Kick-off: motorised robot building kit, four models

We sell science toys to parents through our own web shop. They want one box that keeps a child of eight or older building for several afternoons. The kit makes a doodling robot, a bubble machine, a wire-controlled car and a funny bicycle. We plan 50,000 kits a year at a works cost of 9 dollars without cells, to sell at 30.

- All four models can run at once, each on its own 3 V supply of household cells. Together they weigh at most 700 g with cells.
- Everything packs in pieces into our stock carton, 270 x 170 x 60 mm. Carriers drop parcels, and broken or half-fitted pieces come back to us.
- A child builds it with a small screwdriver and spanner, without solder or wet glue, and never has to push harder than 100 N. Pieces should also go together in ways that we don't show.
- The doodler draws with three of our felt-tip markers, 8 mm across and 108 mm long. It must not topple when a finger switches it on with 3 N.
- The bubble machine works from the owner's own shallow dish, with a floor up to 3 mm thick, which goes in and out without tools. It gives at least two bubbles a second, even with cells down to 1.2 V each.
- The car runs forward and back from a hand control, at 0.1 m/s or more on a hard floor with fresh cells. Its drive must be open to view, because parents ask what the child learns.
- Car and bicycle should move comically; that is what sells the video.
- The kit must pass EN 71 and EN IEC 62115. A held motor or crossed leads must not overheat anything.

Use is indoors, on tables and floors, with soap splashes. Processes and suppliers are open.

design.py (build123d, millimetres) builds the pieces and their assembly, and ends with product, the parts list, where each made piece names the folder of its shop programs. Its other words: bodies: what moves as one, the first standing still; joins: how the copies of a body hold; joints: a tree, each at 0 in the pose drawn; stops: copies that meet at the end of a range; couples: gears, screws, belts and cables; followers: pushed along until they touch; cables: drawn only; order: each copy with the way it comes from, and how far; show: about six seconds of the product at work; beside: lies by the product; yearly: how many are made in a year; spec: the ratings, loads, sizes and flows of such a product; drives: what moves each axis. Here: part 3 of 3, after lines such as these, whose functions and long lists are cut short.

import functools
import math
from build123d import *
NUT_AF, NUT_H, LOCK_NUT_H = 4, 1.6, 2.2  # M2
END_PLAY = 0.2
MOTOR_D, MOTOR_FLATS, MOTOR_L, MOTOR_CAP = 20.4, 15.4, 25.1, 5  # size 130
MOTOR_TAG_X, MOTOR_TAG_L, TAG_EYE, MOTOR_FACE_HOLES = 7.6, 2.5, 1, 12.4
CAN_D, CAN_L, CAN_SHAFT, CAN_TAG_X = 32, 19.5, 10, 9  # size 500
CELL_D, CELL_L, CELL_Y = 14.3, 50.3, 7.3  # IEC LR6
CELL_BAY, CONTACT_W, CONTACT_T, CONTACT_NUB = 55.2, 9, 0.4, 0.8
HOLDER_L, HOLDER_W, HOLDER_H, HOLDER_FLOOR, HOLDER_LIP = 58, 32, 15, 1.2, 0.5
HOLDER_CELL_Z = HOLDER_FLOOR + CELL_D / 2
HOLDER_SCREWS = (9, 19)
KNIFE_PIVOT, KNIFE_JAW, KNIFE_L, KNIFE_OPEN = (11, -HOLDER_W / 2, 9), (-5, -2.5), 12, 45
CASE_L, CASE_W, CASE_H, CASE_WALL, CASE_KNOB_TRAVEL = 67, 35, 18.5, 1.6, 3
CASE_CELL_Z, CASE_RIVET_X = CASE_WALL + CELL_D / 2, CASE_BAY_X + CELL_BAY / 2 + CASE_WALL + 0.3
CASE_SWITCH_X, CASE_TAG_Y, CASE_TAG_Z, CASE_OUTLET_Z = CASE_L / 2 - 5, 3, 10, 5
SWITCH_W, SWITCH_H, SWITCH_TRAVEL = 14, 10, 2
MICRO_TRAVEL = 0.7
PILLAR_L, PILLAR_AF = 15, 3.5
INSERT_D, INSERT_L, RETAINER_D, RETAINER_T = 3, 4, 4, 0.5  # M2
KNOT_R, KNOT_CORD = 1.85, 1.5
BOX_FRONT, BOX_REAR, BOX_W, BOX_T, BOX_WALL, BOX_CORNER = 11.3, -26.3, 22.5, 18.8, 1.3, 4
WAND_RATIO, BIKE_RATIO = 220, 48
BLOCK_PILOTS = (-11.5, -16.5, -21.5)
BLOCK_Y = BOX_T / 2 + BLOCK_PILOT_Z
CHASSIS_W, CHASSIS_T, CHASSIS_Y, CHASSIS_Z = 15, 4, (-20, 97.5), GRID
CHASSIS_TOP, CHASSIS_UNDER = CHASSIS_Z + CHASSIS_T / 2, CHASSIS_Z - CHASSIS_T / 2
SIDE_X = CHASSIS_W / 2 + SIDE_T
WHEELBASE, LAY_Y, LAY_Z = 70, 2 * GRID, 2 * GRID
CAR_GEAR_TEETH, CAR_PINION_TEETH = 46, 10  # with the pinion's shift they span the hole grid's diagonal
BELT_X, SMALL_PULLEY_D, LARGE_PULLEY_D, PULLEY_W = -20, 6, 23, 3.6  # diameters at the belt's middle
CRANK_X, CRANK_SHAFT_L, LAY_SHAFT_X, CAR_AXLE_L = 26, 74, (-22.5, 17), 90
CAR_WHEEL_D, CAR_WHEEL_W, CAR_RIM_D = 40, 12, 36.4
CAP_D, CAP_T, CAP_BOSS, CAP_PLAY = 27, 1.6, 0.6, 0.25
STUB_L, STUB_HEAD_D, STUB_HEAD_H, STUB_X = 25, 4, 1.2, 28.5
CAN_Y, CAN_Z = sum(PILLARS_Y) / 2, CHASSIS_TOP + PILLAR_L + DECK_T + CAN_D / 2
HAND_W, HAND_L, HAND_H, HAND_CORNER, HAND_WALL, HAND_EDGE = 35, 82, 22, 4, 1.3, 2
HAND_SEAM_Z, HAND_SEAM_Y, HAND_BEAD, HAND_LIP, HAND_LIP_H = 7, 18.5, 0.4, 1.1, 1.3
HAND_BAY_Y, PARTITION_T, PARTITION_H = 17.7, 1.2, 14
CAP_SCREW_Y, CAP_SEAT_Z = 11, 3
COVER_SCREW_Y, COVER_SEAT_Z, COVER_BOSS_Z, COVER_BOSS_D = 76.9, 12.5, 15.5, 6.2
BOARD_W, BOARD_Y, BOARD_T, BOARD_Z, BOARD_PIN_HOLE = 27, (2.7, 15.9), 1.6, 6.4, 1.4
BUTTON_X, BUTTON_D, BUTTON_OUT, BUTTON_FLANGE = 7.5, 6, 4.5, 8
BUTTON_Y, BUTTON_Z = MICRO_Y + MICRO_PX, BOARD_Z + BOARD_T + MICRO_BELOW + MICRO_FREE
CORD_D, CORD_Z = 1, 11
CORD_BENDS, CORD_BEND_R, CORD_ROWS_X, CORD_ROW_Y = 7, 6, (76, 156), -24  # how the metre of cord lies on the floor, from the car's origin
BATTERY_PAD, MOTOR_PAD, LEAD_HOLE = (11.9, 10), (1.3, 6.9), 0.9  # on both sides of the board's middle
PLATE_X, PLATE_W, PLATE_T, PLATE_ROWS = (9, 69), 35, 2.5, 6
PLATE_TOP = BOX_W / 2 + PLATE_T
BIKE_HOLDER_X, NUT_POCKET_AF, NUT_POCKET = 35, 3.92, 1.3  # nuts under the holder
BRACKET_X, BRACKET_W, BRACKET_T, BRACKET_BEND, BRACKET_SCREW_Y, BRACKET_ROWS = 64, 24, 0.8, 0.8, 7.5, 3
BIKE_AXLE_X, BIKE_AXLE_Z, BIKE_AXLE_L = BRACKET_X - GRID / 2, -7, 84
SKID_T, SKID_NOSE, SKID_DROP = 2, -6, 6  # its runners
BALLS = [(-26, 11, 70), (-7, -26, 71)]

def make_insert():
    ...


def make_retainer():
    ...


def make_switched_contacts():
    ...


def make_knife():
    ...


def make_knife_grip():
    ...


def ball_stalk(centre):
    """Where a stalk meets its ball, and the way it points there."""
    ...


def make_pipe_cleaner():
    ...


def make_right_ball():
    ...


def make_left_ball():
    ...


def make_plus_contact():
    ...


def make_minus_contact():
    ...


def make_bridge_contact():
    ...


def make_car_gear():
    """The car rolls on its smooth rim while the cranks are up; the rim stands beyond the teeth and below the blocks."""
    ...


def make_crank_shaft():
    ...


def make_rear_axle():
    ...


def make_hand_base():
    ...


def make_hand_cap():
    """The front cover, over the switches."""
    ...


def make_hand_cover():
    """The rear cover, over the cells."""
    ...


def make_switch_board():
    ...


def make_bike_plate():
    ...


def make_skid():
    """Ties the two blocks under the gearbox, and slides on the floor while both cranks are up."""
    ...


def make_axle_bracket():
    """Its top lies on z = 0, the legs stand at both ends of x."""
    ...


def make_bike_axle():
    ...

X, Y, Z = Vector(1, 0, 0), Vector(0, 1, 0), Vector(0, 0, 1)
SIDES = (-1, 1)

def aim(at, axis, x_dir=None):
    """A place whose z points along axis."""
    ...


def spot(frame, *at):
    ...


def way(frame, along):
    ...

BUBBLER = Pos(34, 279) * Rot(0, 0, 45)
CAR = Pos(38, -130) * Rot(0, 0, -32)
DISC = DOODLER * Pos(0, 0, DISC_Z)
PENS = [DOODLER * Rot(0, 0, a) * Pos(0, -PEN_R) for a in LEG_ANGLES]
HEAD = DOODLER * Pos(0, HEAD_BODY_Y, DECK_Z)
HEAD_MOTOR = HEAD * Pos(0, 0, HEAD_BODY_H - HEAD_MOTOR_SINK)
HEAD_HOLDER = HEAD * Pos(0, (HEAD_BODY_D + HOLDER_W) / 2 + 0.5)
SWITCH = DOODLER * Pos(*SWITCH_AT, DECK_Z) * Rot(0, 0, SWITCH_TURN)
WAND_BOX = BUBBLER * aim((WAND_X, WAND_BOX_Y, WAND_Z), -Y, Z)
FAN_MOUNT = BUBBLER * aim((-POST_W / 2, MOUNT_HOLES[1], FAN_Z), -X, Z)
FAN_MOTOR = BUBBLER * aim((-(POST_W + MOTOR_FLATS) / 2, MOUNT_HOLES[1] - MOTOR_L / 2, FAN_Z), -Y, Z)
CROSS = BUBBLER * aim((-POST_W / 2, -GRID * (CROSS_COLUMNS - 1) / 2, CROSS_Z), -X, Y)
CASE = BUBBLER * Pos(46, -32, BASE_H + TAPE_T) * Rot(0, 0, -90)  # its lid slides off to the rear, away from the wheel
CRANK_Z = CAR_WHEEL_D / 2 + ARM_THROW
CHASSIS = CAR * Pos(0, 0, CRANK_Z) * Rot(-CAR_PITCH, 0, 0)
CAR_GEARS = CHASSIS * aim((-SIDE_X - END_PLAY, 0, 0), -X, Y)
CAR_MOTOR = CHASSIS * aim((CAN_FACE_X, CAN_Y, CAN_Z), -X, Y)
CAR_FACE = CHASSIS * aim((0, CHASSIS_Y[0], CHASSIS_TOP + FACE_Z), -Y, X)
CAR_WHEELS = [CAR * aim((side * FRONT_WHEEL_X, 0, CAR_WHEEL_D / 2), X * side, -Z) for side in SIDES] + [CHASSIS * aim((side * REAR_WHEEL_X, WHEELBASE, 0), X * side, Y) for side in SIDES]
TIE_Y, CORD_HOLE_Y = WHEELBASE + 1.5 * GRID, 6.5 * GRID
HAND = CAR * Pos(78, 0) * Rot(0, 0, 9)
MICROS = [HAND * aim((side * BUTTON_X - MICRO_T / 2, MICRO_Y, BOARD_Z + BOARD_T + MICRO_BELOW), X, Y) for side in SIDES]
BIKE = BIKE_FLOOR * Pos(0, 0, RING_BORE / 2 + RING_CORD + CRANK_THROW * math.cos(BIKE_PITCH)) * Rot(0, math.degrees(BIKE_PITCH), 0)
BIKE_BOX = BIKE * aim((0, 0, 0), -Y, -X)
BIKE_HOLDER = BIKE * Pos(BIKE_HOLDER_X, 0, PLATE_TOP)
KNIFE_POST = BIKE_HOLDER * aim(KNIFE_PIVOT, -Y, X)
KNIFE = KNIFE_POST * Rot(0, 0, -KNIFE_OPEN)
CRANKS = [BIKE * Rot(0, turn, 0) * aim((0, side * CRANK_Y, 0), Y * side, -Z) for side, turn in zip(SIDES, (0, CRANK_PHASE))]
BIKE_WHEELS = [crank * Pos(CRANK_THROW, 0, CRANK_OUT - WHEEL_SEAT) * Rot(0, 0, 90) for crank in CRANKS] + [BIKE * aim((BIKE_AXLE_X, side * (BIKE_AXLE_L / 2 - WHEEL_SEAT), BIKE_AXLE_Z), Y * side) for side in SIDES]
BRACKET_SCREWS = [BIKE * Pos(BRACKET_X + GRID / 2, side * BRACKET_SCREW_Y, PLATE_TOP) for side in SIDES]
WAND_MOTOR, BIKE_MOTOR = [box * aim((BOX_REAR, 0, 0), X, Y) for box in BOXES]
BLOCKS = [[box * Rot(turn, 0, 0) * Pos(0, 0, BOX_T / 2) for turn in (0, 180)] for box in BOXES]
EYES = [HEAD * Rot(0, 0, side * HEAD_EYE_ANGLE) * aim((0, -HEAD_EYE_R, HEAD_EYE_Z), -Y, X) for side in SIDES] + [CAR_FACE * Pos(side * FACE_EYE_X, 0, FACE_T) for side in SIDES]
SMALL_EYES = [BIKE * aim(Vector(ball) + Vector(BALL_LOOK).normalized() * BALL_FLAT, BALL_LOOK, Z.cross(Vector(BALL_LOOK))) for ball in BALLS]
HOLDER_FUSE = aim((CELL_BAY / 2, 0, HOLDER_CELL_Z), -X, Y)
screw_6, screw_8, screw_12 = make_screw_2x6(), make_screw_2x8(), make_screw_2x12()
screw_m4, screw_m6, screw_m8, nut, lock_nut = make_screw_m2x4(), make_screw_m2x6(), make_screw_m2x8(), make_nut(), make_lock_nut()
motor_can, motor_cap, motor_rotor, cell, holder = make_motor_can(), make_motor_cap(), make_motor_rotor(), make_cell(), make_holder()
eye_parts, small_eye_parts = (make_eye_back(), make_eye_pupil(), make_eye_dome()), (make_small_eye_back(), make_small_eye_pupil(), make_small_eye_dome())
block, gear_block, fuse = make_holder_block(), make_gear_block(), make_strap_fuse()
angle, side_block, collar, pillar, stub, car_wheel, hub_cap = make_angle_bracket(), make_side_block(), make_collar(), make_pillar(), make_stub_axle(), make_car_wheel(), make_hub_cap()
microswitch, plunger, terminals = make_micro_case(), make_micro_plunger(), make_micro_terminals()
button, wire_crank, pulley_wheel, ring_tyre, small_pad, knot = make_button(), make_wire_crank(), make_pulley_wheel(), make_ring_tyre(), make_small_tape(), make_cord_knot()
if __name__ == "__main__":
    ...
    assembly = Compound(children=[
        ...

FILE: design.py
        CAR_GEARS * make_car_gear(),  # Car gear-1
        CAR * aim((-CRANK_SHAFT_L / 2, 0, CRANK_Z), X, -Z) * make_crank_shaft(),  # Crank shaft-1
        *[CAR * aim((side * STUB_X, 0, CAR_WHEEL_D / 2), X * side) * stub for side in SIDES],  # Stub axle
        CHASSIS * aim((-CAR_AXLE_L / 2, WHEELBASE, 0), X) * make_rear_axle(),  # Rear axle-1
        CHASSIS * aim((END_PLAY - CHASSIS_W / 2, 0, 0), X) * collar,  # White collar-1
        CHASSIS * aim((SIDE_X + END_PLAY, LAY_Y, LAY_Z), X) * collar,  # White collar-2
        *[CHASSIS * aim((side * (SIDE_X + END_PLAY), WHEELBASE, 0), X * side) * collar for side in SIDES],  # White collar
        *[place * car_wheel for place in CAR_WHEELS],  # Car wheel
        *[place * Pos(0, 0, CAR_WHEEL_W / 2 - CAP_T) * hub_cap for place in CAR_WHEELS],  # Hub cap
        HAND * make_hand_base(),  # Hand base-1
        HAND * make_hand_cap(),  # Hand cap-1
        HAND * make_hand_cover(),  # Hand cover-1
        HAND * aim((0, CAP_SCREW_Y, CAP_SEAT_Z), -Z) * screw_12,  # Hand screw-1
        HAND * aim((0, COVER_SCREW_Y, COVER_SEAT_Z), -Z) * screw_m6,  # Cover screw-1
        HAND * Pos(0, COVER_SCREW_Y, COVER_BOSS_Z - RETAINER_T) * make_retainer(),  # Retaining washer-1
        HAND * aim((0, COVER_SCREW_Y, COVER_BOSS_Z), -Z) * make_insert(),  # Cover insert-1
        HAND * Pos(-CELL_Y, HAND_BAY_Y, HAND_WALL) * make_plus_contact(),  # Plus contact-1
        HAND * Pos(CELL_Y, HAND_BAY_Y, HAND_WALL) * make_minus_contact(),  # Minus contact-1
        HAND * Pos(0, HAND_BAY_Y + CELL_BAY, HAND_WALL) * Rot(0, 0, 180) * make_bridge_contact(),  # Bridge contact-1
        HAND * Pos(0, 0, BOARD_Z) * make_switch_board(),  # Switch board-1
        *[place * microswitch for place in MICROS],  # Microswitch
        *[place * plunger for place in MICROS],  # Plunger
        *[place * terminals for place in MICROS],  # Microswitch terminals
        HAND * Pos(-BUTTON_X, BUTTON_Y, BUTTON_Z) * button,  # Green button-1
        HAND * Pos(BUTTON_X, BUTTON_Y, BUTTON_Z) * button,  # Red button-1
        *[place * knot for place in (HAND * aim((0, HAND_WALL + KNOT_CORD / 2 + 0.2, CORD_Z), Y), CHASSIS * Pos(0, CORD_HOLE_Y, CHASSIS_TOP + KNOT_CORD / 2))],  # Cord knot
        BIKE * Pos(0, 0, BOX_W / 2) * make_bike_plate(),  # Bike plate-1
        *[place * block for place in BLOCKS[1]],  # Yellow block
        *[BIKE * Pos(-x, side * BLOCK_Y, PLATE_TOP) * screw_8 for side in SIDES for x in BLOCK_PILOTS[::2]],  # Plate screw
        BIKE * Pos(0, 0, -BOX_W / 2) * make_skid(),  # Skid-1
        *[BIKE * aim((-BLOCK_PILOTS[1], side * BLOCK_Y, -BOX_W / 2 - SKID_T), -Z) * screw_6 for side in SIDES],  # Skid screw
        BIKE * aim((BRACKET_X, 0, BOX_W / 2), Z, Y) * make_axle_bracket(),  # Axle bracket-1
        *[place * screw_m6 for place in BRACKET_SCREWS],  # Bracket screw
        *[place * aim((0, 0, -PLATE_T - BRACKET_T), -Z, Y) * lock_nut for place in BRACKET_SCREWS],  # Lock nut
        *[place * nut for place in (*[BIKE_HOLDER * Pos(x, 0, NUT_POCKET - PLATE_T - NUT_H) for x in HOLDER_SCREWS], CHASSIS * Pos(0, TIE_Y, CHASSIS_TOP))],  # Nut
        BIKE * aim((BIKE_AXLE_X, -BIKE_AXLE_L / 2, BIKE_AXLE_Z), Y) * make_bike_axle(),  # Bike axle-1
        *[BIKE * aim((BIKE_AXLE_X, side * (BRACKET_W / 2 + END_PLAY), BIKE_AXLE_Z), Y * side) * collar for side in SIDES],  # Orange collar
        *[place * wire_crank for place in CRANKS],  # Wire crank
        *[place * pulley_wheel for place in BIKE_WHEELS],  # Pulley wheel
        *[place * ring_tyre for place in BIKE_WHEELS],  # Ring tyre
        BIKE_HOLDER * holder,  # Switched holder-1
        BIKE_HOLDER * make_switched_contacts(),  # Switched contacts-1
        BIKE_HOLDER * HOLDER_FUSE * fuse,  # Switched fuse-1
        KNIFE * make_knife(),  # Knife-1
        KNIFE * make_knife_grip(),  # Knife grip-1
        *[BIKE_HOLDER * Pos(x, 0, HOLDER_FLOOR) * screw_m4 for x in HOLDER_SCREWS],  # Holder screw
        BIKE * make_pipe_cleaner(),  # Pipe cleaner-1
        BIKE * Pos(BALLS[0]) * make_right_ball(),  # Right ball-1
        BIKE * Pos(BALLS[1]) * make_left_ball(),  # Left ball-1
        *[place * small_eye_parts[0] for place in SMALL_EYES],  # Small eye back
        *[place * small_eye_parts[1] for place in SMALL_EYES],  # Small eye pupil
        *[place * small_eye_parts[2] for place in SMALL_EYES],  # Small eye dome
    ])


# ======== The product

def copies(name, *numbers):
    return [f"{name}-{k}" for k in numbers]


def every(name, count):
    return copies(name, *range(1, count + 1))


def made(folder, material, finish, **more):
    return {"folder": folder, "material": material, "finish": finish, **more}


def bought(name, material, finish, grams, **more):
    return {"bought": name, "material": material, "finish": finish, "grams": grams, **more}


GREEN, LIME, YELLOW, BLUE, PALE_BLUE, ORANGE, RED = (f"{c} plastic" for c in ("#7cc242", "#a8e52e", "#f8c51c", "#3f93d2", "#62b4e0", "#f08a2c", "#d8201e"))
BLACK, WHITE = "black plastic", "white plastic"
# The 130 motors of doodler and gearmotors have one winding, and a PTC in the end cap that holds 0.35 A and trips at 0.7 A, so that a stalled motor is cut off
MOTOR = "small brushed DC motor 130, 3 V, 6000 rpm, 1.1 A stalled, with PTC 0.35 A, knurled shaft"
# The fan's has the fast winding, whose air lifts the soap film off the rings; the PTC in its end cap trips as a stall warms it
FAST_MOTOR = "small brushed DC motor 130, 3 V, 12000 rpm, 2.1 A stalled, with PTC 1.1 A, knurled shaft"
GEARMOTORS = {model: f"TT gear motor 1:{ratio}, double output with 2 mm bore, 3 V, 1.1 A stalled, with PTC 0.35 A" for model, ratio in (("Wand", WAND_RATIO), ("Bicycle", BIKE_RATIO))}
GEARMOTOR_PARTS = (("gearbox base", "ABS", YELLOW, 3.6), ("gearbox cover", "ABS", YELLOW, 3.4), ("shell screws", "steel", "blackened steel", 0.7), ("motor strap", "PET", "clear", 0.7),
                   ("motor can", "steel", "zinc steel", 16), ("motor cap", "nylon", BLACK, 1), ("output", "acetal (POM)", WHITE, 3.6))
ROUND_MOTOR = "small brushed DC motor 500, 3 V, 1300 rpm, 0.18 A stalled, knurled shaft"
HOLDER, SWITCHED = (f"battery holder{kind} 2 x AA, 58 x 32 x 15, leads, 3 V, with resettable fuse 0.75 A" for kind in ("", " with knife switch"))
BATTERY_CASE = "clear battery case with sliding lid and slide switch, 2 x AA, 3 V, 3 A, with resettable fuse 1.1 A"
PUSH_SWITCH, MICROSWITCH = "latching push switch 14 x 14, 1-pole, 1.5 A", "subminiature microswitch 12.8 x 6.5 x 5.8, 3 A 125 V, PCB"
MARKER, EYE, SMALL_EYE = "felt-tip marker 8 x 108", "self-adhesive wiggle eye 24", "self-adhesive wiggle eye 12"

pieces = {
    "Base": made("base", "ABS", GREEN),
    "Post": made("post", "ABS", BLUE),
    "Angle bracket": made("angle_bracket", "ABS", BLACK),
    "Cross strip": made("cross_strip", "steel DC01", "nickel"),
    "Blue block": made("holder_block", "ABS", PALE_BLUE),
    "Yellow block": made("holder_block", "ABS", YELLOW),
    "Wand shaft": made("wand_shaft", "stainless steel 304", "stainless steel"),
    "Wand wheel": made("wand_wheel", "PP", LIME),
    "Motor mount": made("motor_mount", "ABS", BLACK),
    "Fan": made("fan", "PP", YELLOW),
    "Tape": made("tape", "foam", "white foam"),
    "Small tape": made("small_tape", "foam", "white foam"),
    "Disc": made("disc", "ABS", YELLOW),
    "Leg": made("leg", "steel DC01", "nickel"),
    "Foam body": made("foam_body", "foam", "#7cc242 foam"),
    "Crank arm": made("crank_arm", "acetal (POM)", WHITE),
    "Chassis": made("chassis", "ABS", GREEN),
    "Gear block": made("gear_block", "acetal (POM)", PALE_BLUE),
    "Side block": made("side_block", "acetal (POM)", PALE_BLUE),
    "Neck bracket": made("neck_bracket", "ABS", BLACK),
    "Face plate": made("face_plate", "ABS", GREEN),
    "Motor deck": made("motor_deck", "ABS", GREEN),
    "Motor clamp": made("motor_clamp", "steel DC01", "nickel", flexible=True),
    "Small pulley": made("small_pulley", "PP", ORANGE),
    "Large pulley": made("large_pulley", "PP", WHITE),
    "Lay shaft": made("lay_shaft", "stainless steel 304", "stainless steel"),
    "Car pinion": made("car_pinion", "PA6", WHITE),
    "Car gear": made("car_gear", "acetal (POM)", WHITE),
    "Crank shaft": made("crank_shaft", "stainless steel 304", "stainless steel"),
    "Stub axle": made("stub_axle", "cold-heading steel C10C", "nickel"),
    "Rear axle": made("rear_axle", "stainless steel 304", "stainless steel"),
    "White collar": made("collar", "HDPE", WHITE),
    "Orange collar": made("collar", "HDPE", ORANGE),
    "Car wheel": made("car_wheel", "PP", BLACK),
    "Hub cap": made("hub_cap", "PP", "#d6d8de plastic"),
    "Hand base": made("hand_base", "ABS", BLACK),
    "Hand cap": made("hand_cap", "ABS", BLACK),
    "Hand cover": made("hand_cover", "ABS", BLACK),
    "Green button": made("button", "ABS", LIME),
    "Red button": made("button", "ABS", RED),
    "Switch board": made("switch_board", "FR4", "green"),
    "Bike plate": made("bike_plate", "ABS", LIME),
    "Skid": made("skid", "ABS", YELLOW),
    "Axle bracket": made("axle_bracket", "steel DC01", "nickel"),
    "Bike axle": made("bike_axle", "stainless steel 304", "stainless steel"),
    "Wire crank": made("wire_crank", "stainless steel 304", "stainless steel"),
    "Pulley wheel": made("pulley_wheel", "PP", WHITE),
    **{f"{model} {part}": bought(name, material, finish, grams) for model, name in GEARMOTORS.items() for part, material, finish, grams in GEARMOTOR_PARTS},
    **{f"{model} motor {part}": bought(name, material, finish, grams) for model, name in (("Doodler", MOTOR), ("Fan", FAST_MOTOR))
       for part, material, finish, grams in (("can", "steel", "zinc steel", 11), ("cap", "nylon", BLACK, 1), ("rotor", "steel", "steel", 5))},
    "Round motor": bought(ROUND_MOTOR, "steel", "zinc steel", 27),
    "Round rotor": bought(ROUND_MOTOR, "steel", "steel", 12),
    "Holder": bought(HOLDER, "ABS", BLACK, 6.5),
    "Holder contacts": bought(HOLDER, "spring steel, brass", "brass", 2, flexible=True),
    "Switched holder": bought(SWITCHED, "ABS", BLACK, 6.5),
    "Switched contacts": bought(SWITCHED, "spring steel, brass", "brass", 2, flexible=True),
    "Knife": bought(SWITCHED, "brass", "nickel", 0.16),
    "Knife grip": bought(SWITCHED, "ABS", BLACK, 0.1),
    "Battery case": bought(BATTERY_CASE, "ABS", "clear", 11),
    "Case lid": bought(BATTERY_CASE, "ABS", "#c9c9cf plastic", 3),
    "Case contacts": bought(BATTERY_CASE, "spring steel, brass", "nickel", 2, flexible=True),
    "Case knob": bought(BATTERY_CASE, "ABS", "grey plastic", 0.1),
    **{f"{part} fuse": bought(name, "nickel", "nickel", 0.1) for part, name in (("Holder", HOLDER), ("Switched", SWITCHED), ("Case", BATTERY_CASE))},
    "Push switch": bought(PUSH_SWITCH, "nylon", BLACK, 1.8),
    "Switch tags": bought(PUSH_SWITCH, "brass", "tin", 0.1),
    "Switch button": bought(PUSH_SWITCH, "nylon", BLACK, 0.3),
    "Microswitch": bought(MICROSWITCH, "pbt", BLACK, 0.45),
    "Microswitch terminals": bought(MICROSWITCH, "brass", "silver-plated", 0.066),
    "Plunger": bought(MICROSWITCH, "pbt", RED, 0.01),
    "Plus contact": bought("clip-on AA battery contact, plus", "spring steel", "nickel", 0.5, flexible=True),
    "Minus contact": bought("clip-on AA battery contact with spring, minus", "spring steel", "nickel", 0.6, flexible=True),
    "Bridge contact": bought("clip-on AA twin battery contact with spring", "spring steel", "nickel", 1.2, flexible=True),
    "Cell": {"bought": "CELL AA", "grams": 23, "finish": "#2a2a2e paint"},
    **{f"{colour} marker": bought(MARKER, "PP", finish, 1.8) for colour, finish in (("Red", RED), ("Yellow", "#f6dc3c plastic"), ("Blue", "#3f93f0 plastic"))},
    **{f"{colour} nib": bought(MARKER, "polyester fibre", f"{finish} plastic", 1.2) for colour, finish in (("Red", "#70100e"), ("Yellow", "#d8b830"), ("Blue", "#1c3c90"))},
    "Marker plug": bought(MARKER, "PP", WHITE, 0.4),
    **{f"{colour} band": bought("rubber band, 25 diameter, 2 wide", "rubber", f"{finish} rubber", 0.3) for colour, finish in (("Red", "#cf3a50"), ("Green", "#2a8068"))},  # stretched by a third
    **{f"{size} {part}": bought(name, "PET", finish, grams * share) for size, name, grams in (("Eye", EYE, 0.8), ("Small eye", SMALL_EYE, 0.2))
       for part, finish, share in (("back", WHITE, 0.5), ("pupil", BLACK, 0.1), ("dome", "clear", 0.4))},
    "Pipe cleaner": bought("chenille pipe cleaner 6 x 150", "felt", "#9be040 felt", 0.8),  # polyester pile on twisted steel wire
    **{f"{side} ball": bought("polystyrene foam ball 21", "foam", "white foam", 0.15) for side in ("Right", "Left")},
    "Belt": bought("round rubber drive belt 1.5 mm, endless, 170 long", "rubber", "black rubber", 0.4, flexible=True),  # 186 as fitted
    "Ring tyre": bought("NBR ring 22.4 x 2.5", "rubber", "black rubber", 0.45),

    "Cord knot": bought("twin cord 2 x 0.14 mm2, its knot", "PVC", "#d9d2c4 plastic", 0.03),
    "Pillar": bought("hexagon standoff M2 x 15, female-female, brass", "brass", "brass", 1,
                     threads=[{"male": False, "d": 2, "pitch": 0.4, "from": [0, 0, z], "to": [0, 0, PILLAR_L / 2]} for z in (0, PILLAR_L)]),
    **{name: {"bought": "TAPPING 2x6"} for name in ("Post screw", "Strip screw", "Leg screw", "Skid screw")},
    **{name: {"bought": "TAPPING 2x6", "finish": "blackened steel"} for name in ("Base screw", "Block screw", "Mount screw", "Face screw")},
    **{name: {"bought": "TAPPING 2x8"} for name in ("Side screw", "Plate screw")},
    "Neck screw": {"bought": "TAPPING 2x8", "finish": "blackened steel"},
    "Hand screw": {"bought": "TAPPING 2x12", "finish": "blackened steel"},
    "Cover screw": {"bought": "ISO7045 M2x6", "finish": "blackened steel"},
    "Cover insert": {"bought": "INSERT M2x4"},
    "Retaining washer": bought("screw retaining washer M2, 4 x 0.5, nylon", "nylon", WHITE, 0.01),
    "Bracket screw": {"bought": "ISO7045 M2x6"},
    "Lock nut": {"bought": "ISO10511 M2"},
    "Holder screw": {"bought": "ISO7045 M2x4"},
    "Tie screw": {"bought": "ISO7045 M2x6", "finish": "blackened steel"},
    **{name: {"bought": "ISO7045 M2x8", "finish": "blackened steel"} for name in ("Chassis screw", "Clamp screw")},
    "Nut": {"bought": "ISO4032 M2", "finish": "blackened steel"},
}


def hinge(name, frame, at=(0, 0, 0), axis=(0, 0, 1), **more):
    return {"name": name, "type": "hinge", "on": "frame", "moves": name, "at": spot(frame, *at), "axis": way(frame, axis), **more}


def slide(name, frame, at, axis, travel, **more):
    return {**hinge(name, frame, at, axis, **more), "type": "slide", "range": [0, travel]}


def drive(joint, parts, rating, ratio=1, efficiency=1):
    """parts: the copies of a motor, from its fixed to its moving part."""
    rated, stalled, rpm = rating
    return {"joint": joint, "by": [parts[0], parts[-1]], "rated": round(rated * ratio * efficiency, 4), "peak": round(stalled * ratio * efficiency, 4), "speed": round(6 * rpm / ratio)}


def put(names, frame=None, along=Z, travel=20):
    names = [names] if isinstance(names, str) else names
    return {"put": names} if frame is None else {"put": names, "from": way(frame, along), "travel": travel}


def wound(name):
    return {"put": [name], "in_place": "wound"}


def tied(name):
    return {"put": [name], "in_place": "tied"}


def built(name, steps, frame=None, along=Z, travel=20):
    return [{"group": name, "steps": steps}, put("@" + name, frame, along, travel)]


def motor(model):
    return [f"{model.title()} motor {part}-1" for part in ("can", "cap", "rotor")]


def gearmotor(model):
    return [f"{model} {part[0]}-1" for part in GEARMOTOR_PARTS]


def eye(size, n):
    return [f"{size} {part}-{n}" for part in ("back", "pupil", "dome")]


def lead(d, finish, *points):
    """A wire through points (frame, x, y, z), which may end in the way it runs there."""
    places = [Vector(spot(p[0], *p[1:4])) for p in points]
    runs = [(b - a).normalized() for a, b in zip(places, places[1:])]
    ways = [way(p[0], p[4]) if len(p) > 4 else way(Pos(), runs[k - 1] + runs[k]) for k, p in enumerate(points)]
    return {"d": d, "finish": finish, "through": [["frame", spot(p[0], *p[1:4]), w] for p, w in zip(points, ways)]}


def cord_rows(side):
    """One wire of the twin cord where it lies in rows on the floor, from the hand box to the car."""
    gap, r, (near, far) = side * 0.55, CORD_BEND_R, CORD_ROWS_X
    points = [(CAR, near + r, CORD_ROW_Y + gap, CORD_D, X)]
    for k in range(CORD_BENDS):
        turn, x, y = (-1) ** k, (far, near)[k % 2], CORD_ROW_Y - 2 * r * k
        points += [(CAR, x, y + turn * gap, CORD_D, X * turn), (CAR, x + turn * r + gap, y - r, CORD_D, -Y), (CAR, x, y - 2 * r - turn * gap, CORD_D, X * -turn)]
    lane, last = near - 2 * r, CORD_ROW_Y - 2 * r * CORD_BENDS  # the way back to the car, and the farthest row
    return [*points, (CAR, lane + r, last - gap, CORD_D, -X), (CAR, lane - gap, last + r, CORD_D, Y), (CAR, lane - gap, CORD_ROW_Y - r, CORD_D, Y), (CAR, lane - r, CORD_ROW_Y - gap, CORD_D, -X)]


def wheel_steps(n, side):
    return [put(f"{name}-{n}", CAR, X * side) for name in ("Car wheel", "Hub cap")]


def tyred(n, side):
    return built(f"bicycle wheel {n}", [put(f"Pulley wheel-{n}"), wound(f"Ring tyre-{n}")], BIKE, Y * side)


# N m rated, N m stalled, rpm running
MOTOR_RATING, FAST_RATING, ROUND_RATING = (0.0006, 0.0025, 4500), (0.0007, 0.0035, 5900), (0.0006, 0.0028, 1020)
CAR_RATIO = LARGE_PULLEY_D / SMALL_PULLEY_D * CAR_GEAR_TEETH / CAR_PINION_TEETH
BUTTONS = [(1, "green", -1), (2, "red", 1)]
MARKERS = ("Red", "Yellow", "Blue")
BANDS = [("Green band-1", "Red band-1"), ("Red band-2", "Red band-3"), ("Red band-4", "Green band-2")]

bodies = {
    "frame": ["Base-1"],
    "wand wheel": ["Wand output-1", "Wand shaft-1", "Wand wheel-1"],
    "fan": ["Fan motor rotor-1", "Fan-1"],
    "eccentric": ["Doodler motor rotor-1", "Crank arm-1"],
    "car cranks": ["Crank shaft-1", "Car gear-1", "White collar-1", *copies("Crank arm", 2, 3), *every("Stub axle", 2), *every("Car wheel", 2), *every("Hub cap", 2)],
    "lay shaft": ["Lay shaft-1", "Car pinion-1", "Large pulley-1", "White collar-2"],
    "car rotor": ["Round rotor-1", "Small pulley-1"],
    "car axle": ["Rear axle-1", *copies("White collar", 3, 4), *copies("Car wheel", 3, 4), *copies("Hub cap", 3, 4)],
    "bicycle cranks": ["Bicycle output-1", *every("Wire crank", 2), *every("Pulley wheel", 2), *every("Ring tyre", 2)],
    "bicycle axle": ["Bike axle-1", *every("Orange collar", 2), *copies("Pulley wheel", 3, 4), *copies("Ring tyre", 3, 4)],
    "doodler switch": ["Switch button-1"],
    "case switch": ["Case knob-1"],
    "case lid": ["Case lid-1"],
    "knife switch": ["Knife-1", "Knife grip-1"],
    **{f"{colour} button": [f"{colour.title()} button-1"] for _, colour, _ in BUTTONS},
    **{f"{colour} plunger": [f"Plunger-{n}"] for n, colour, _ in BUTTONS},
}

joints = [
    hinge("wand wheel", WAND_BOX), hinge("fan", FAN_MOTOR), hinge("eccentric", HEAD_MOTOR),
    hinge("car cranks", CHASSIS, axis=X), hinge("lay shaft", CHASSIS, (0, LAY_Y, LAY_Z), X), hinge("car rotor", CHASSIS, (0, CAN_Y, CAN_Z), X), hinge("car axle", CHASSIS, (0, WHEELBASE, 0), X),
    hinge("bicycle cranks", BIKE_BOX), hinge("bicycle axle", BIKE, (BIKE_AXLE_X, 0, BIKE_AXLE_Z), -Y),
    # The three bought switches keep their settings by a latch, a detent and a jaw of their own; each button is returned by the spring in its microswitch
    slide("doodler switch", SWITCH, (0, 0, SWITCH_H), -Z, SWITCH_TRAVEL, holds_by=["Switch button-1", "Push switch-1"]),
    slide("case switch", CASE, (CASE_SWITCH_X, 0, CASE_H), Y, CASE_KNOB_TRAVEL, holds_by=["Case knob-1", "Battery case-1"]),
    slide("case lid", CASE, (0, 0, CASE_H), -X, CELL_BAY + 4, comes_out=True),
    hinge("knife switch", KNIFE, range=[0, KNIFE_OPEN], holds_by=["Knife-1", "Switched contacts-1"]),
    *[slide(f"{colour} button", HAND, (side * BUTTON_X, BUTTON_Y, HAND_H), -Z, MICRO_TRAVEL, holds_by="hand") for _, colour, side in BUTTONS],
    *[slide(f"{colour} plunger", HAND, (side * BUTTON_X, BUTTON_Y, BUTTON_Z), -Z, MICRO_TRAVEL) for _, colour, side in BUTTONS],
]

couples = [
    {"follows": "lay shaft", "drive": "car cranks", "ratio": -CAR_GEAR_TEETH / CAR_PINION_TEETH, "between": ["Car pinion-1", "Car gear-1"]},
    {"follows": "car rotor", "drive": "lay shaft", "between": ["Small pulley-1", "Large pulley-1"], "belt": "Belt-1"},
]

pressed = [
    ("Wand shaft-1", "Wand output-1"), ("Wand wheel-1", "Wand shaft-1"), ("Fan-1", "Fan motor rotor-1"), ("Crank arm-1", "Doodler motor rotor-1"), ("Doodler motor can-1", "Foam body-1"),
    *[(name, "Crank shaft-1") for name in ("Car gear-1", "White collar-1", "Crank arm-2", "Crank arm-3")],
    *[pair for n in (1, 2) for pair in ((f"Stub axle-{n}", f"Crank arm-{n + 1}"), (f"Car wheel-{n}", f"Stub axle-{n}"), (f"Hub cap-{n}", f"Stub axle-{n}"))],
    *[(name, "Lay shaft-1") for name in ("Car pinion-1", "Large pulley-1", "White collar-2")], ("Small pulley-1", "Round rotor-1"),
    *[(name, "Rear axle-1") for name in (*copies("White collar", 3, 4), *copies("Car wheel", 3, 4), *copies("Hub cap", 3, 4))],
    *[pair for n in (1, 2) for pair in ((f"Wire crank-{n}", "Bicycle output-1"), (f"Pulley wheel-{n}", f"Wire crank-{n}"))],
    *[(name, "Bike axle-1") for name in (*every("Orange collar", 2), *copies("Pulley wheel", 3, 4))],
    *[(f"Ring tyre-{n}", f"Pulley wheel-{n}") for n in (1, 2, 3, 4)],  # stretched into its groove
    *[(name, "Bike plate-1") for name in every("Nut", 2)], ("Cover insert-1", "Hand cover-1"),
    ("Right ball-1", "Pipe cleaner-1"), ("Left ball-1", "Pipe cleaner-1"), ("Knife grip-1", "Knife-1"),
]
stuck = [
    *[(pad, name) for pad, pair in (("Tape-1", ("Base-1", "Battery case-1")), ("Tape-2", ("Disc-1", "Foam body-1")), ("Tape-3", ("Disc-1", "Holder-1")), ("Small tape-1", ("Disc-1", "Push switch-1")),
                               ("Small tape-2", ("Motor mount-1", "Fan motor can-1"))) for name in pair],
    *zip(every("Eye back", 4), ("Foam body-1", "Foam body-1", "Face plate-1", "Face plate-1")), *zip(every("Small eye back", 2), ("Right ball-1", "Left ball-1")),
]
joins = [
    *[[a, b, "press"] for a, b in pressed], *[[a, b, "glue"] for a, b in stuck],
    *[[band, name, "tie"] for k, pair in enumerate(BANDS) for band in pair for name in (f"{MARKERS[k]} marker-1", f"Leg-{k + 1}")],
    *[["Pipe cleaner-1", f"Bicycle gearbox {half}-1", "linked"] for half in ("base", "cover")],  # threaded through the nose and twisted tight
    *[[f"Cell-{n}", holder, "snap"] for holder, numbers in (("Holder-1", (1, 2)), ("Switched holder-1", (5, 6))) for n in numbers],
    *[[f"{pole} contact-1", "Hand base-1", "clamp"] for pole in ("Plus", "Minus", "Bridge")],
    *[[name, "Switch board-1", "solder"] for name in every("Microswitch terminals", 2)],
]

# The works presses the long, tight fits before packing: the shaft and the cranks into the gearmotors, the gear, the pinion and the small pulley
# onto their shafts, and the stub axles into the crank arms. The buyer pushes on only what has a short land, and the collars and hub caps.
bubble_machine = [
    put("Base-1"), put(every("Angle bracket", 2), BUBBLER), put(every("Base screw", 4), BUBBLER), put("Post-1", BUBBLER, Z, 25),
    put(copies("Post screw", 1, 2), BUBBLER, -Y, 10), put(copies("Post screw", 3, 4), BUBBLER, Y, 10),
    *built("wand drive", [put(gearmotor("Wand")), put("Wand shaft-1", WAND_BOX), put("Blue block-1", WAND_BOX), put("Blue block-2", WAND_BOX, -Z), put("Cross strip-1", CROSS), put(every("Block screw", 4), CROSS)], CROSS, Z, 70),
    put(every("Strip screw", 2), CROSS),
    *built("fan drive", [put("Motor mount-1"), put("Small tape-2", FAN_MOUNT, -Z), put(motor("fan"), FAN_MOUNT, -Z)], FAN_MOUNT), put(every("Mount screw", 2), FAN_MOUNT), put("Fan-1", FAN_MOTOR),
    put("Tape-1", BUBBLER), put(["Battery case-1", "Case contacts-1", "Case fuse-1", "Case knob-1"], CASE), put("Wand wheel-1", WAND_BOX), put(copies("Cell", 3, 4), CASE), put("Case lid-1", CASE, -X, 62),
]
doodler = [
    put("Disc-1"), put(every("Leg", 3), DISC, Z, 70), put(every("Leg screw", 6), DISC),
    *[step for k, colour in enumerate(MARKERS) for step in (put([f"{colour} marker-1", f"{colour} nib-1", f"Marker plug-{k + 1}"], PENS[k], -Y), *map(wound, BANDS[k]))],
    put([*copies("Tape", 2, 3), "Small tape-1"], DISC),
    *built("head", [put("Foam body-1"), put(motor("doodler"), HEAD, Z, 30), put("Crank arm-1", HEAD), *[put(eye("Eye", n), EYES[n - 1]) for n in (1, 2)]], DISC),
    put(["Holder-1", "Holder contacts-1", "Holder fuse-1"], DISC), put(every("Cell", 2), DISC), put(["Push switch-1", "Switch tags-1", "Switch button-1"], DISC),
]
car = [
    put("Chassis-1"), put("Neck bracket-1", CHASSIS), put(every("Neck screw", 2), CHASSIS, -Z), put(every("Pillar", 2), CHASSIS), put([*every("Chassis screw", 2), "Tie screw-1"], CHASSIS, -Z), put("Nut-3", CHASSIS),
    put(["Gear block-1", "Side block-1"], CHASSIS, -X), put(every("Side screw", 4), CHASSIS, -X),
    *built("lay shaft", [put("Lay shaft-1"), put("Car pinion-1", CHASSIS, X, 35)], CHASSIS, -X, 35),
    put("White collar-1", CHASSIS, -Z), *built("crank shaft", [put("Crank shaft-1"), put("Car gear-1", CHASSIS, -X, 30)], CHASSIS, -X, 55),
    put(["Gear block-2", "Side block-2"], CHASSIS, X, 35), put(copies("Side screw", 5, 6, 7, 8), CHASSIS, X), put("White collar-2", CHASSIS, X), put("Large pulley-1", CHASSIS, -X, 25),
    put("Motor deck-1", CHASSIS), *built("car motor", [put(["Round motor-1", "Round rotor-1"]), put("Small pulley-1", CHASSIS, -X)], CHASSIS),
    put("Motor clamp-1", CHASSIS, Z, 35), put(every("Clamp screw", 2), CHASSIS, Z, 35), wound("Belt-1"), tied("Cord knot-2"),
    put("Rear axle-1", CHASSIS, -X, 60),
    *[step for n, side in zip((1, 2), SIDES) for step in (
        put(f"White collar-{n + 2}", CAR, X * side, 35), *wheel_steps(n + 2, side),
        *built(f"car crank {n}", [put(f"Crank arm-{n + 1}"), put(f"Stub axle-{n}", CAR, -X * side, 25)], CAR, X * side), *wheel_steps(n, side))],
    put("Face plate-1", CAR_FACE), put(every("Face screw", 2), CAR_FACE), *[put(eye("Eye", n), CAR_FACE) for n in (3, 4)],
]
hand_box = [
    put("Hand base-1"), put([f"{pole} contact-1" for pole in ("Plus", "Minus", "Bridge")], HAND),
    *built("switches", [put("Switch board-1"), *[put([f"Microswitch-{n}", f"Microswitch terminals-{n}", f"Plunger-{n}"], HAND) for n in (1, 2)]], HAND), tied("Cord knot-1"),
    *built("button cap", [put("Hand cap-1"), put(["Green button-1", "Red button-1"], HAND, -Z)], HAND), put("Hand screw-1", HAND, -Z),
    put(copies("Cell", 7, 8), HAND), put("Retaining washer-1", HAND), {"group": "cover", "steps": [put("Hand cover-1"), put("Cover insert-1", HAND, -Z)]},
    {"put": ["@cover"], "turn": {"at": spot(HAND, 0, HAND_SEAM_Y, HAND_H), "axis": way(HAND, X), "angle": 12}, "path": [[4 * v for v in way(HAND, Y)], [0, 0, 25]]}, put("Cover screw-1", HAND, -Z),
]
bicycle = [
    put(gearmotor("Bicycle")), put("Wire crank-1", BIKE, -Y), put("Wire crank-2", BIKE, Y),
    put("Yellow block-1", BIKE_BOX), put("Yellow block-2", BIKE_BOX, -Z), put("Skid-1", BIKE, -Z), put(every("Skid screw", 2), BIKE, -Z),
    *built("deck", [put("Bike plate-1"), put("Axle bracket-1", BIKE, -Z), put(every("Bracket screw", 2), BIKE), put([*every("Lock nut", 2), *every("Nut", 2)], BIKE, -Z, 25)], BIKE, Z, 30), put(every("Plate screw", 4), BIKE),
    put(["Switched holder-1", "Switched contacts-1", "Switched fuse-1", "Knife-1", "Knife grip-1"], BIKE), put(every("Holder screw", 2), BIKE), put(copies("Cell", 5, 6), BIKE),
    put("Bike axle-1", BIKE, -Y, 60),
    *[step for n, side in zip((1, 2), SIDES) for step in (put(f"Orange collar-{n}", BIKE, Y * side, 35), *tyred(n + 2, side), *tyred(n, side))],
    wound("Pipe cleaner-1"),
    *[step for n, name in enumerate(("Right ball-1", "Left ball-1")) for step in (put(name, BIKE, ball_stalk(BALLS[n])[1], 10), put(eye("Small eye", n + 1), SMALL_EYES[n], Z, 5))],
]

RED_LEAD, BLACK_LEAD, PALE_LEAD = "#d8281e plastic", "black plastic", "#d9d2c4 plastic"
RIVET_X = -HOLDER_L / 2 - 0.4
TAG_Z = -MOTOR_L - MOTOR_TAG_L
BIKE_TAG_X = -BOX_REAR - TAG_Z - 1

# Each model has its own rail of 3 V from two AA cells (3 A at most) behind a resettable fuse; opening its switch, or letting go of the button, stops it.
#   Doodler:        holder + (fuse 0.75 A between the cells) > red lead > push switch (1.5 A) > red lead > motor (0.15 A running) > black lead > holder -
#   Bubble machine: case + (fuse 1.1 A between the cells) > slide switch in the case (3 A) > red lead > wand motor (0.15 A running) > black lead > case -;
#                   the fan motor (0.8 A, 1.15 mN m at 5900 rpm on fresh cells) hangs on the wand motor's tags
#   Bicycle:        holder + (fuse 0.75 A between the cells) > red lead > jaw of the knife switch > its pivot > red lead > motor (0.25 A running) > black lead > holder -
#   Car:            contacts > two short leads > switch board (fuse 0.75 A, two changeover switches of 3 A: green forward, red back, both released brake)
#                   > twin cord, knotted inside the hand box and above the chassis > round motor (0.18 A and 0.5 W stalled)
# The fuses guard against a short circuit. A stalled 130 motor draws 0.85 A through cells and fuses (the fan's 1.5 A), and trips its own PTC.
# Holders, hand box and the doodler's motor come with their leads soldered on; the buyer twists the free ends into the eyes of the tags.
cables = [
    lead(1.5, RED_LEAD, (HEAD_HOLDER, RIVET_X, -CELL_Y, HOLDER_CELL_Z, -X), (HEAD, -36, 20, 7), (HEAD, -31, -1, 3), (HEAD, -21, -16, 3), (HEAD, -2, -23, 6), (HEAD, 16, -19.5, 4),
         (HEAD, 32, -6, 3), (HEAD, 40, 6, 3), (SWITCH, 0, -SWITCH_W / 2 - 0.4, 4, Y)),
    lead(1.5, RED_LEAD, (SWITCH, 0, SWITCH_W / 2 + 0.4, 4, (0.8, 1, 0)), (HEAD, 16.5, 15, 5), (HEAD, 11.5, 8.5, 5.5, (-0.5, -0.87, 0)), (HEAD_MOTOR, MOTOR_TAG_X, 0, TAG_Z, (-0.2, -0.3, 1))),
    lead(1.5, BLACK_LEAD, (HEAD_MOTOR, -MOTOR_TAG_X, 0, TAG_Z, (-0.2, 0.3, -1)), (HEAD, -11.5, 8.5, 6.5, (-0.5, 0.87, 0)), (HEAD, -18, 16, 8.5), (HEAD, -25, 13, 14), (HEAD, -37, 12, 13), (HEAD, -48, 22, 12), (HEAD, -41, 37, 10),
         (HEAD_HOLDER, RIVET_X, CELL_Y, HOLDER_CELL_Z, X)),
    lead(0.9, RED_LEAD, (CASE, CASE_SWITCH_X, -CASE_TAG_Y, CASE_TAG_Z, (0, -0.5, -1)), (CASE, CASE_SWITCH_X - 0.6, -10, CASE_OUTLET_Z + 0.8, -Y), (CASE, CASE_SWITCH_X - 0.6, -CASE_W / 2, CASE_OUTLET_Z + 0.6, -Y),
         (BUBBLER, 21, -55, 9), (BUBBLER, 16, -42, 12.5), (WAND_MOTOR, -MOTOR_TAG_X, 0, TAG_Z, Z)),
    lead(0.9, BLACK_LEAD, (CASE, CASE_RIVET_X, -CELL_Y, CASE_CELL_Z - 1.5, (1, -0.3, -0.6)), (CASE, CASE_SWITCH_X + 0.6, -13, CASE_OUTLET_Z - 0.6, -Y), (CASE, CASE_SWITCH_X + 0.6, -CASE_W / 2, CASE_OUTLET_Z - 0.6, -Y),
         (BUBBLER, 15, -57, 8), (BUBBLER, 2, -43, 12.5), (WAND_MOTOR, MOTOR_TAG_X, 0, TAG_Z, Z)),
    lead(0.9, RED_LEAD, (FAN_MOTOR, -MOTOR_TAG_X, 0, TAG_Z, -Z), (BUBBLER, -13, 26.5, 108), (BUBBLER, -13, 17, 95), (BUBBLER, -14, 13, 73), (BUBBLER, -11, 5, 49), (BUBBLER, -7, -6, 37), (BUBBLER, 3, -13, 32),
         (BUBBLER, 11, -19, 22), (BUBBLER, 15, -26, 14.5), (WAND_MOTOR, -MOTOR_TAG_X, 0, TAG_Z, Z)),
    lead(0.9, BLACK_LEAD, (FAN_MOTOR, MOTOR_TAG_X, 0, TAG_Z, -Z), (BUBBLER, -11, 28, 122), (BUBBLER, -5, 22, 103), (BUBBLER, -2, 9, 77), (BUBBLER, -6, 7.5, 49), (BUBBLER, -8, -3, 39), (BUBBLER, -5, -12, 32),
         (BUBBLER, -4, -19, 22), (BUBBLER, -3, -26, 14.5), (WAND_MOTOR, MOTOR_TAG_X, 0, TAG_Z, Z)),
    lead(1.3, RED_LEAD, (BIKE_HOLDER, RIVET_X, -CELL_Y, HOLDER_CELL_Z, -X), (BIKE, 1, -12.5, 19), (BIKE, 6, -19, 14), (BIKE, 22, -19.5, 12), (BIKE, 36, -19.5, 13), (KNIFE_POST, KNIFE_JAW[0], KNIFE_JAW[1] - 1, 1.2, (0.3, 1, -0.3))),
    lead(1.3, RED_LEAD, (KNIFE_POST, 0, 0, 1.6, (0.5, -0.6, 0.6)), (BIKE, 51, -20.5, 14), (BIKE, 54.5, -17, 6), (BIKE, 55.5, -9, 5), (BIKE, BIKE_TAG_X, -1, MOTOR_TAG_X, (-0.3, 1, 0.2))),
    lead(1.3, BLACK_LEAD, (BIKE_HOLDER, RIVET_X, CELL_Y, HOLDER_CELL_Z, -X), (BIKE, 1, 2, 19), (BIKE, 2, -9, 14.5), (BIKE, 8, -18, 11), (BIKE, 22, -18.5, 8.5), (BIKE, 38, -18, 5), (BIKE, 50, -16, -2), (BIKE, 54.5, -9, -6.5),
         (BIKE, BIKE_TAG_X, -1, -MOTOR_TAG_X, (-0.3, 1, 0))),
    *[lead(0.8, finish, (HAND, side * (CELL_Y + 4), HAND_BAY_Y - PARTITION_T - 0.65, HAND_WALL + PARTITION_H - 2, (0.15 * side, -1, 0)), (HAND, side * BATTERY_PAD[0], BATTERY_PAD[1], BOARD_Z + BOARD_T, -Z)) for side, finish in zip(SIDES, (RED_LEAD, BLACK_LEAD))],
    *[lead(CORD_D, PALE_LEAD, (HAND, side * MOTOR_PAD[0], MOTOR_PAD[1], BOARD_Z + BOARD_T + 0.1, (-0.1 * side, -0.2, 1)), (HAND, side * 0.55, 3.4, CORD_Z, -Y), (HAND, side * 0.55, -1, CORD_Z, -Y),
           (CAR, 75 + side * 0.5, -12, 6.5), *cord_rows(side), (CAR, 48, -23 - side * 0.5, 3.5), (CAR, 36 + side * 0.2, -23.5 - side * 0.5, 12), (CAR, 27 + side * 0.4, -21 - side * 0.3, 27),
           (CHASSIS, 20.5 + side * 0.5, -10, 2.5), (CHASSIS, 19 + side * 0.5, 10, 3), (CHASSIS, 13 + side * 0.4, 25 + side * 0.4, -2), (CHASSIS, 5, CORD_HOLE_Y - 1 + side * 0.55, -3),
           *[(CHASSIS, 0, CORD_HOLE_Y + side * 0.55, z, Z) for z in (CHASSIS_UNDER - 1, CHASSIS_TOP + 2)], (CHASSIS, 7, CORD_HOLE_Y + 8 + side, 19), (CHASSIS, 15, CAN_Y - 12 + side * 6, 28),
           (CAR_MOTOR, side * CAN_TAG_X, 0, 0.6 - CAN_L - MOTOR_TAG_L, (0, -0.8, 0.6))) for side in SIDES],
]

product = {
    "name": "Four-model STEM robot kit",
    "yearly": 50000,
    "pieces": pieces,
    "bodies": bodies,
    "joins": joins,
    "joints": joints,
    "couples": couples,
    "followers": [{"joint": f"{colour} plunger", "between": [f"Plunger-{n}", f"{colour.title()} button-1"], "toward": -1} for n, colour, _ in BUTTONS],
    "stops": [{"joint": "knife switch", "at": at, "between": ["Knife-1", "Switched contacts-1"]} for at in (0, KNIFE_OPEN)]
    + [{"joint": f"{colour} button", "at": MICRO_TRAVEL, "between": [f"{colour.title()} button-1", f"Microswitch-{n}"]} for n, colour, _ in BUTTONS],
    "drives": [
        drive("eccentric", motor("doodler"), MOTOR_RATING),
        drive("fan", motor("fan"), FAST_RATING),
        drive("wand wheel", gearmotor("Wand"), MOTOR_RATING, WAND_RATIO, 0.5),
        drive("bicycle cranks", gearmotor("Bicycle"), MOTOR_RATING, BIKE_RATIO, 0.65),
        drive("car cranks", ["Round motor-1", "Round rotor-1"], ROUND_RATING, CAR_RATIO, 0.7),
    ],
    "cables": cables,
    "beside": ["Disc-1", "Chassis-1", "Hand base-1", "Bicycle gearbox base-1"],  # doodler, car, hand box and bicycle, beside the bubble machine
    "order": [*bubble_machine, *[step for name, steps in (("doodler", doodler), ("car", car), ("hand box", hand_box), ("bicycle", bicycle)) for step in built(name, steps, Pos(), Z, 180)]],
    "show": [
        {"move": {"doodler switch": SWITCH_TRAVEL, "case switch": CASE_KNOB_TRAVEL, "knife switch": KNIFE_OPEN, "green button": MICRO_TRAVEL}, "seconds": 0.7},
        {"move": {"eccentric": 3240, "fan": -3240, "wand wheel": 540, "car cranks": 1440, "car axle": 1440, "bicycle cranks": 1800, "bicycle axle": 2880}, "seconds": 4.6, "steady": True},
        {"move": {"doodler switch": 0, "case switch": 0, "knife switch": 0, "green button": 0}, "seconds": 0.7},
    ],
    # The mass is an estimate: 366 g for the four models, and eight cells of 23 g.
    "spec": {"grams": 550, "volts": 3},
}
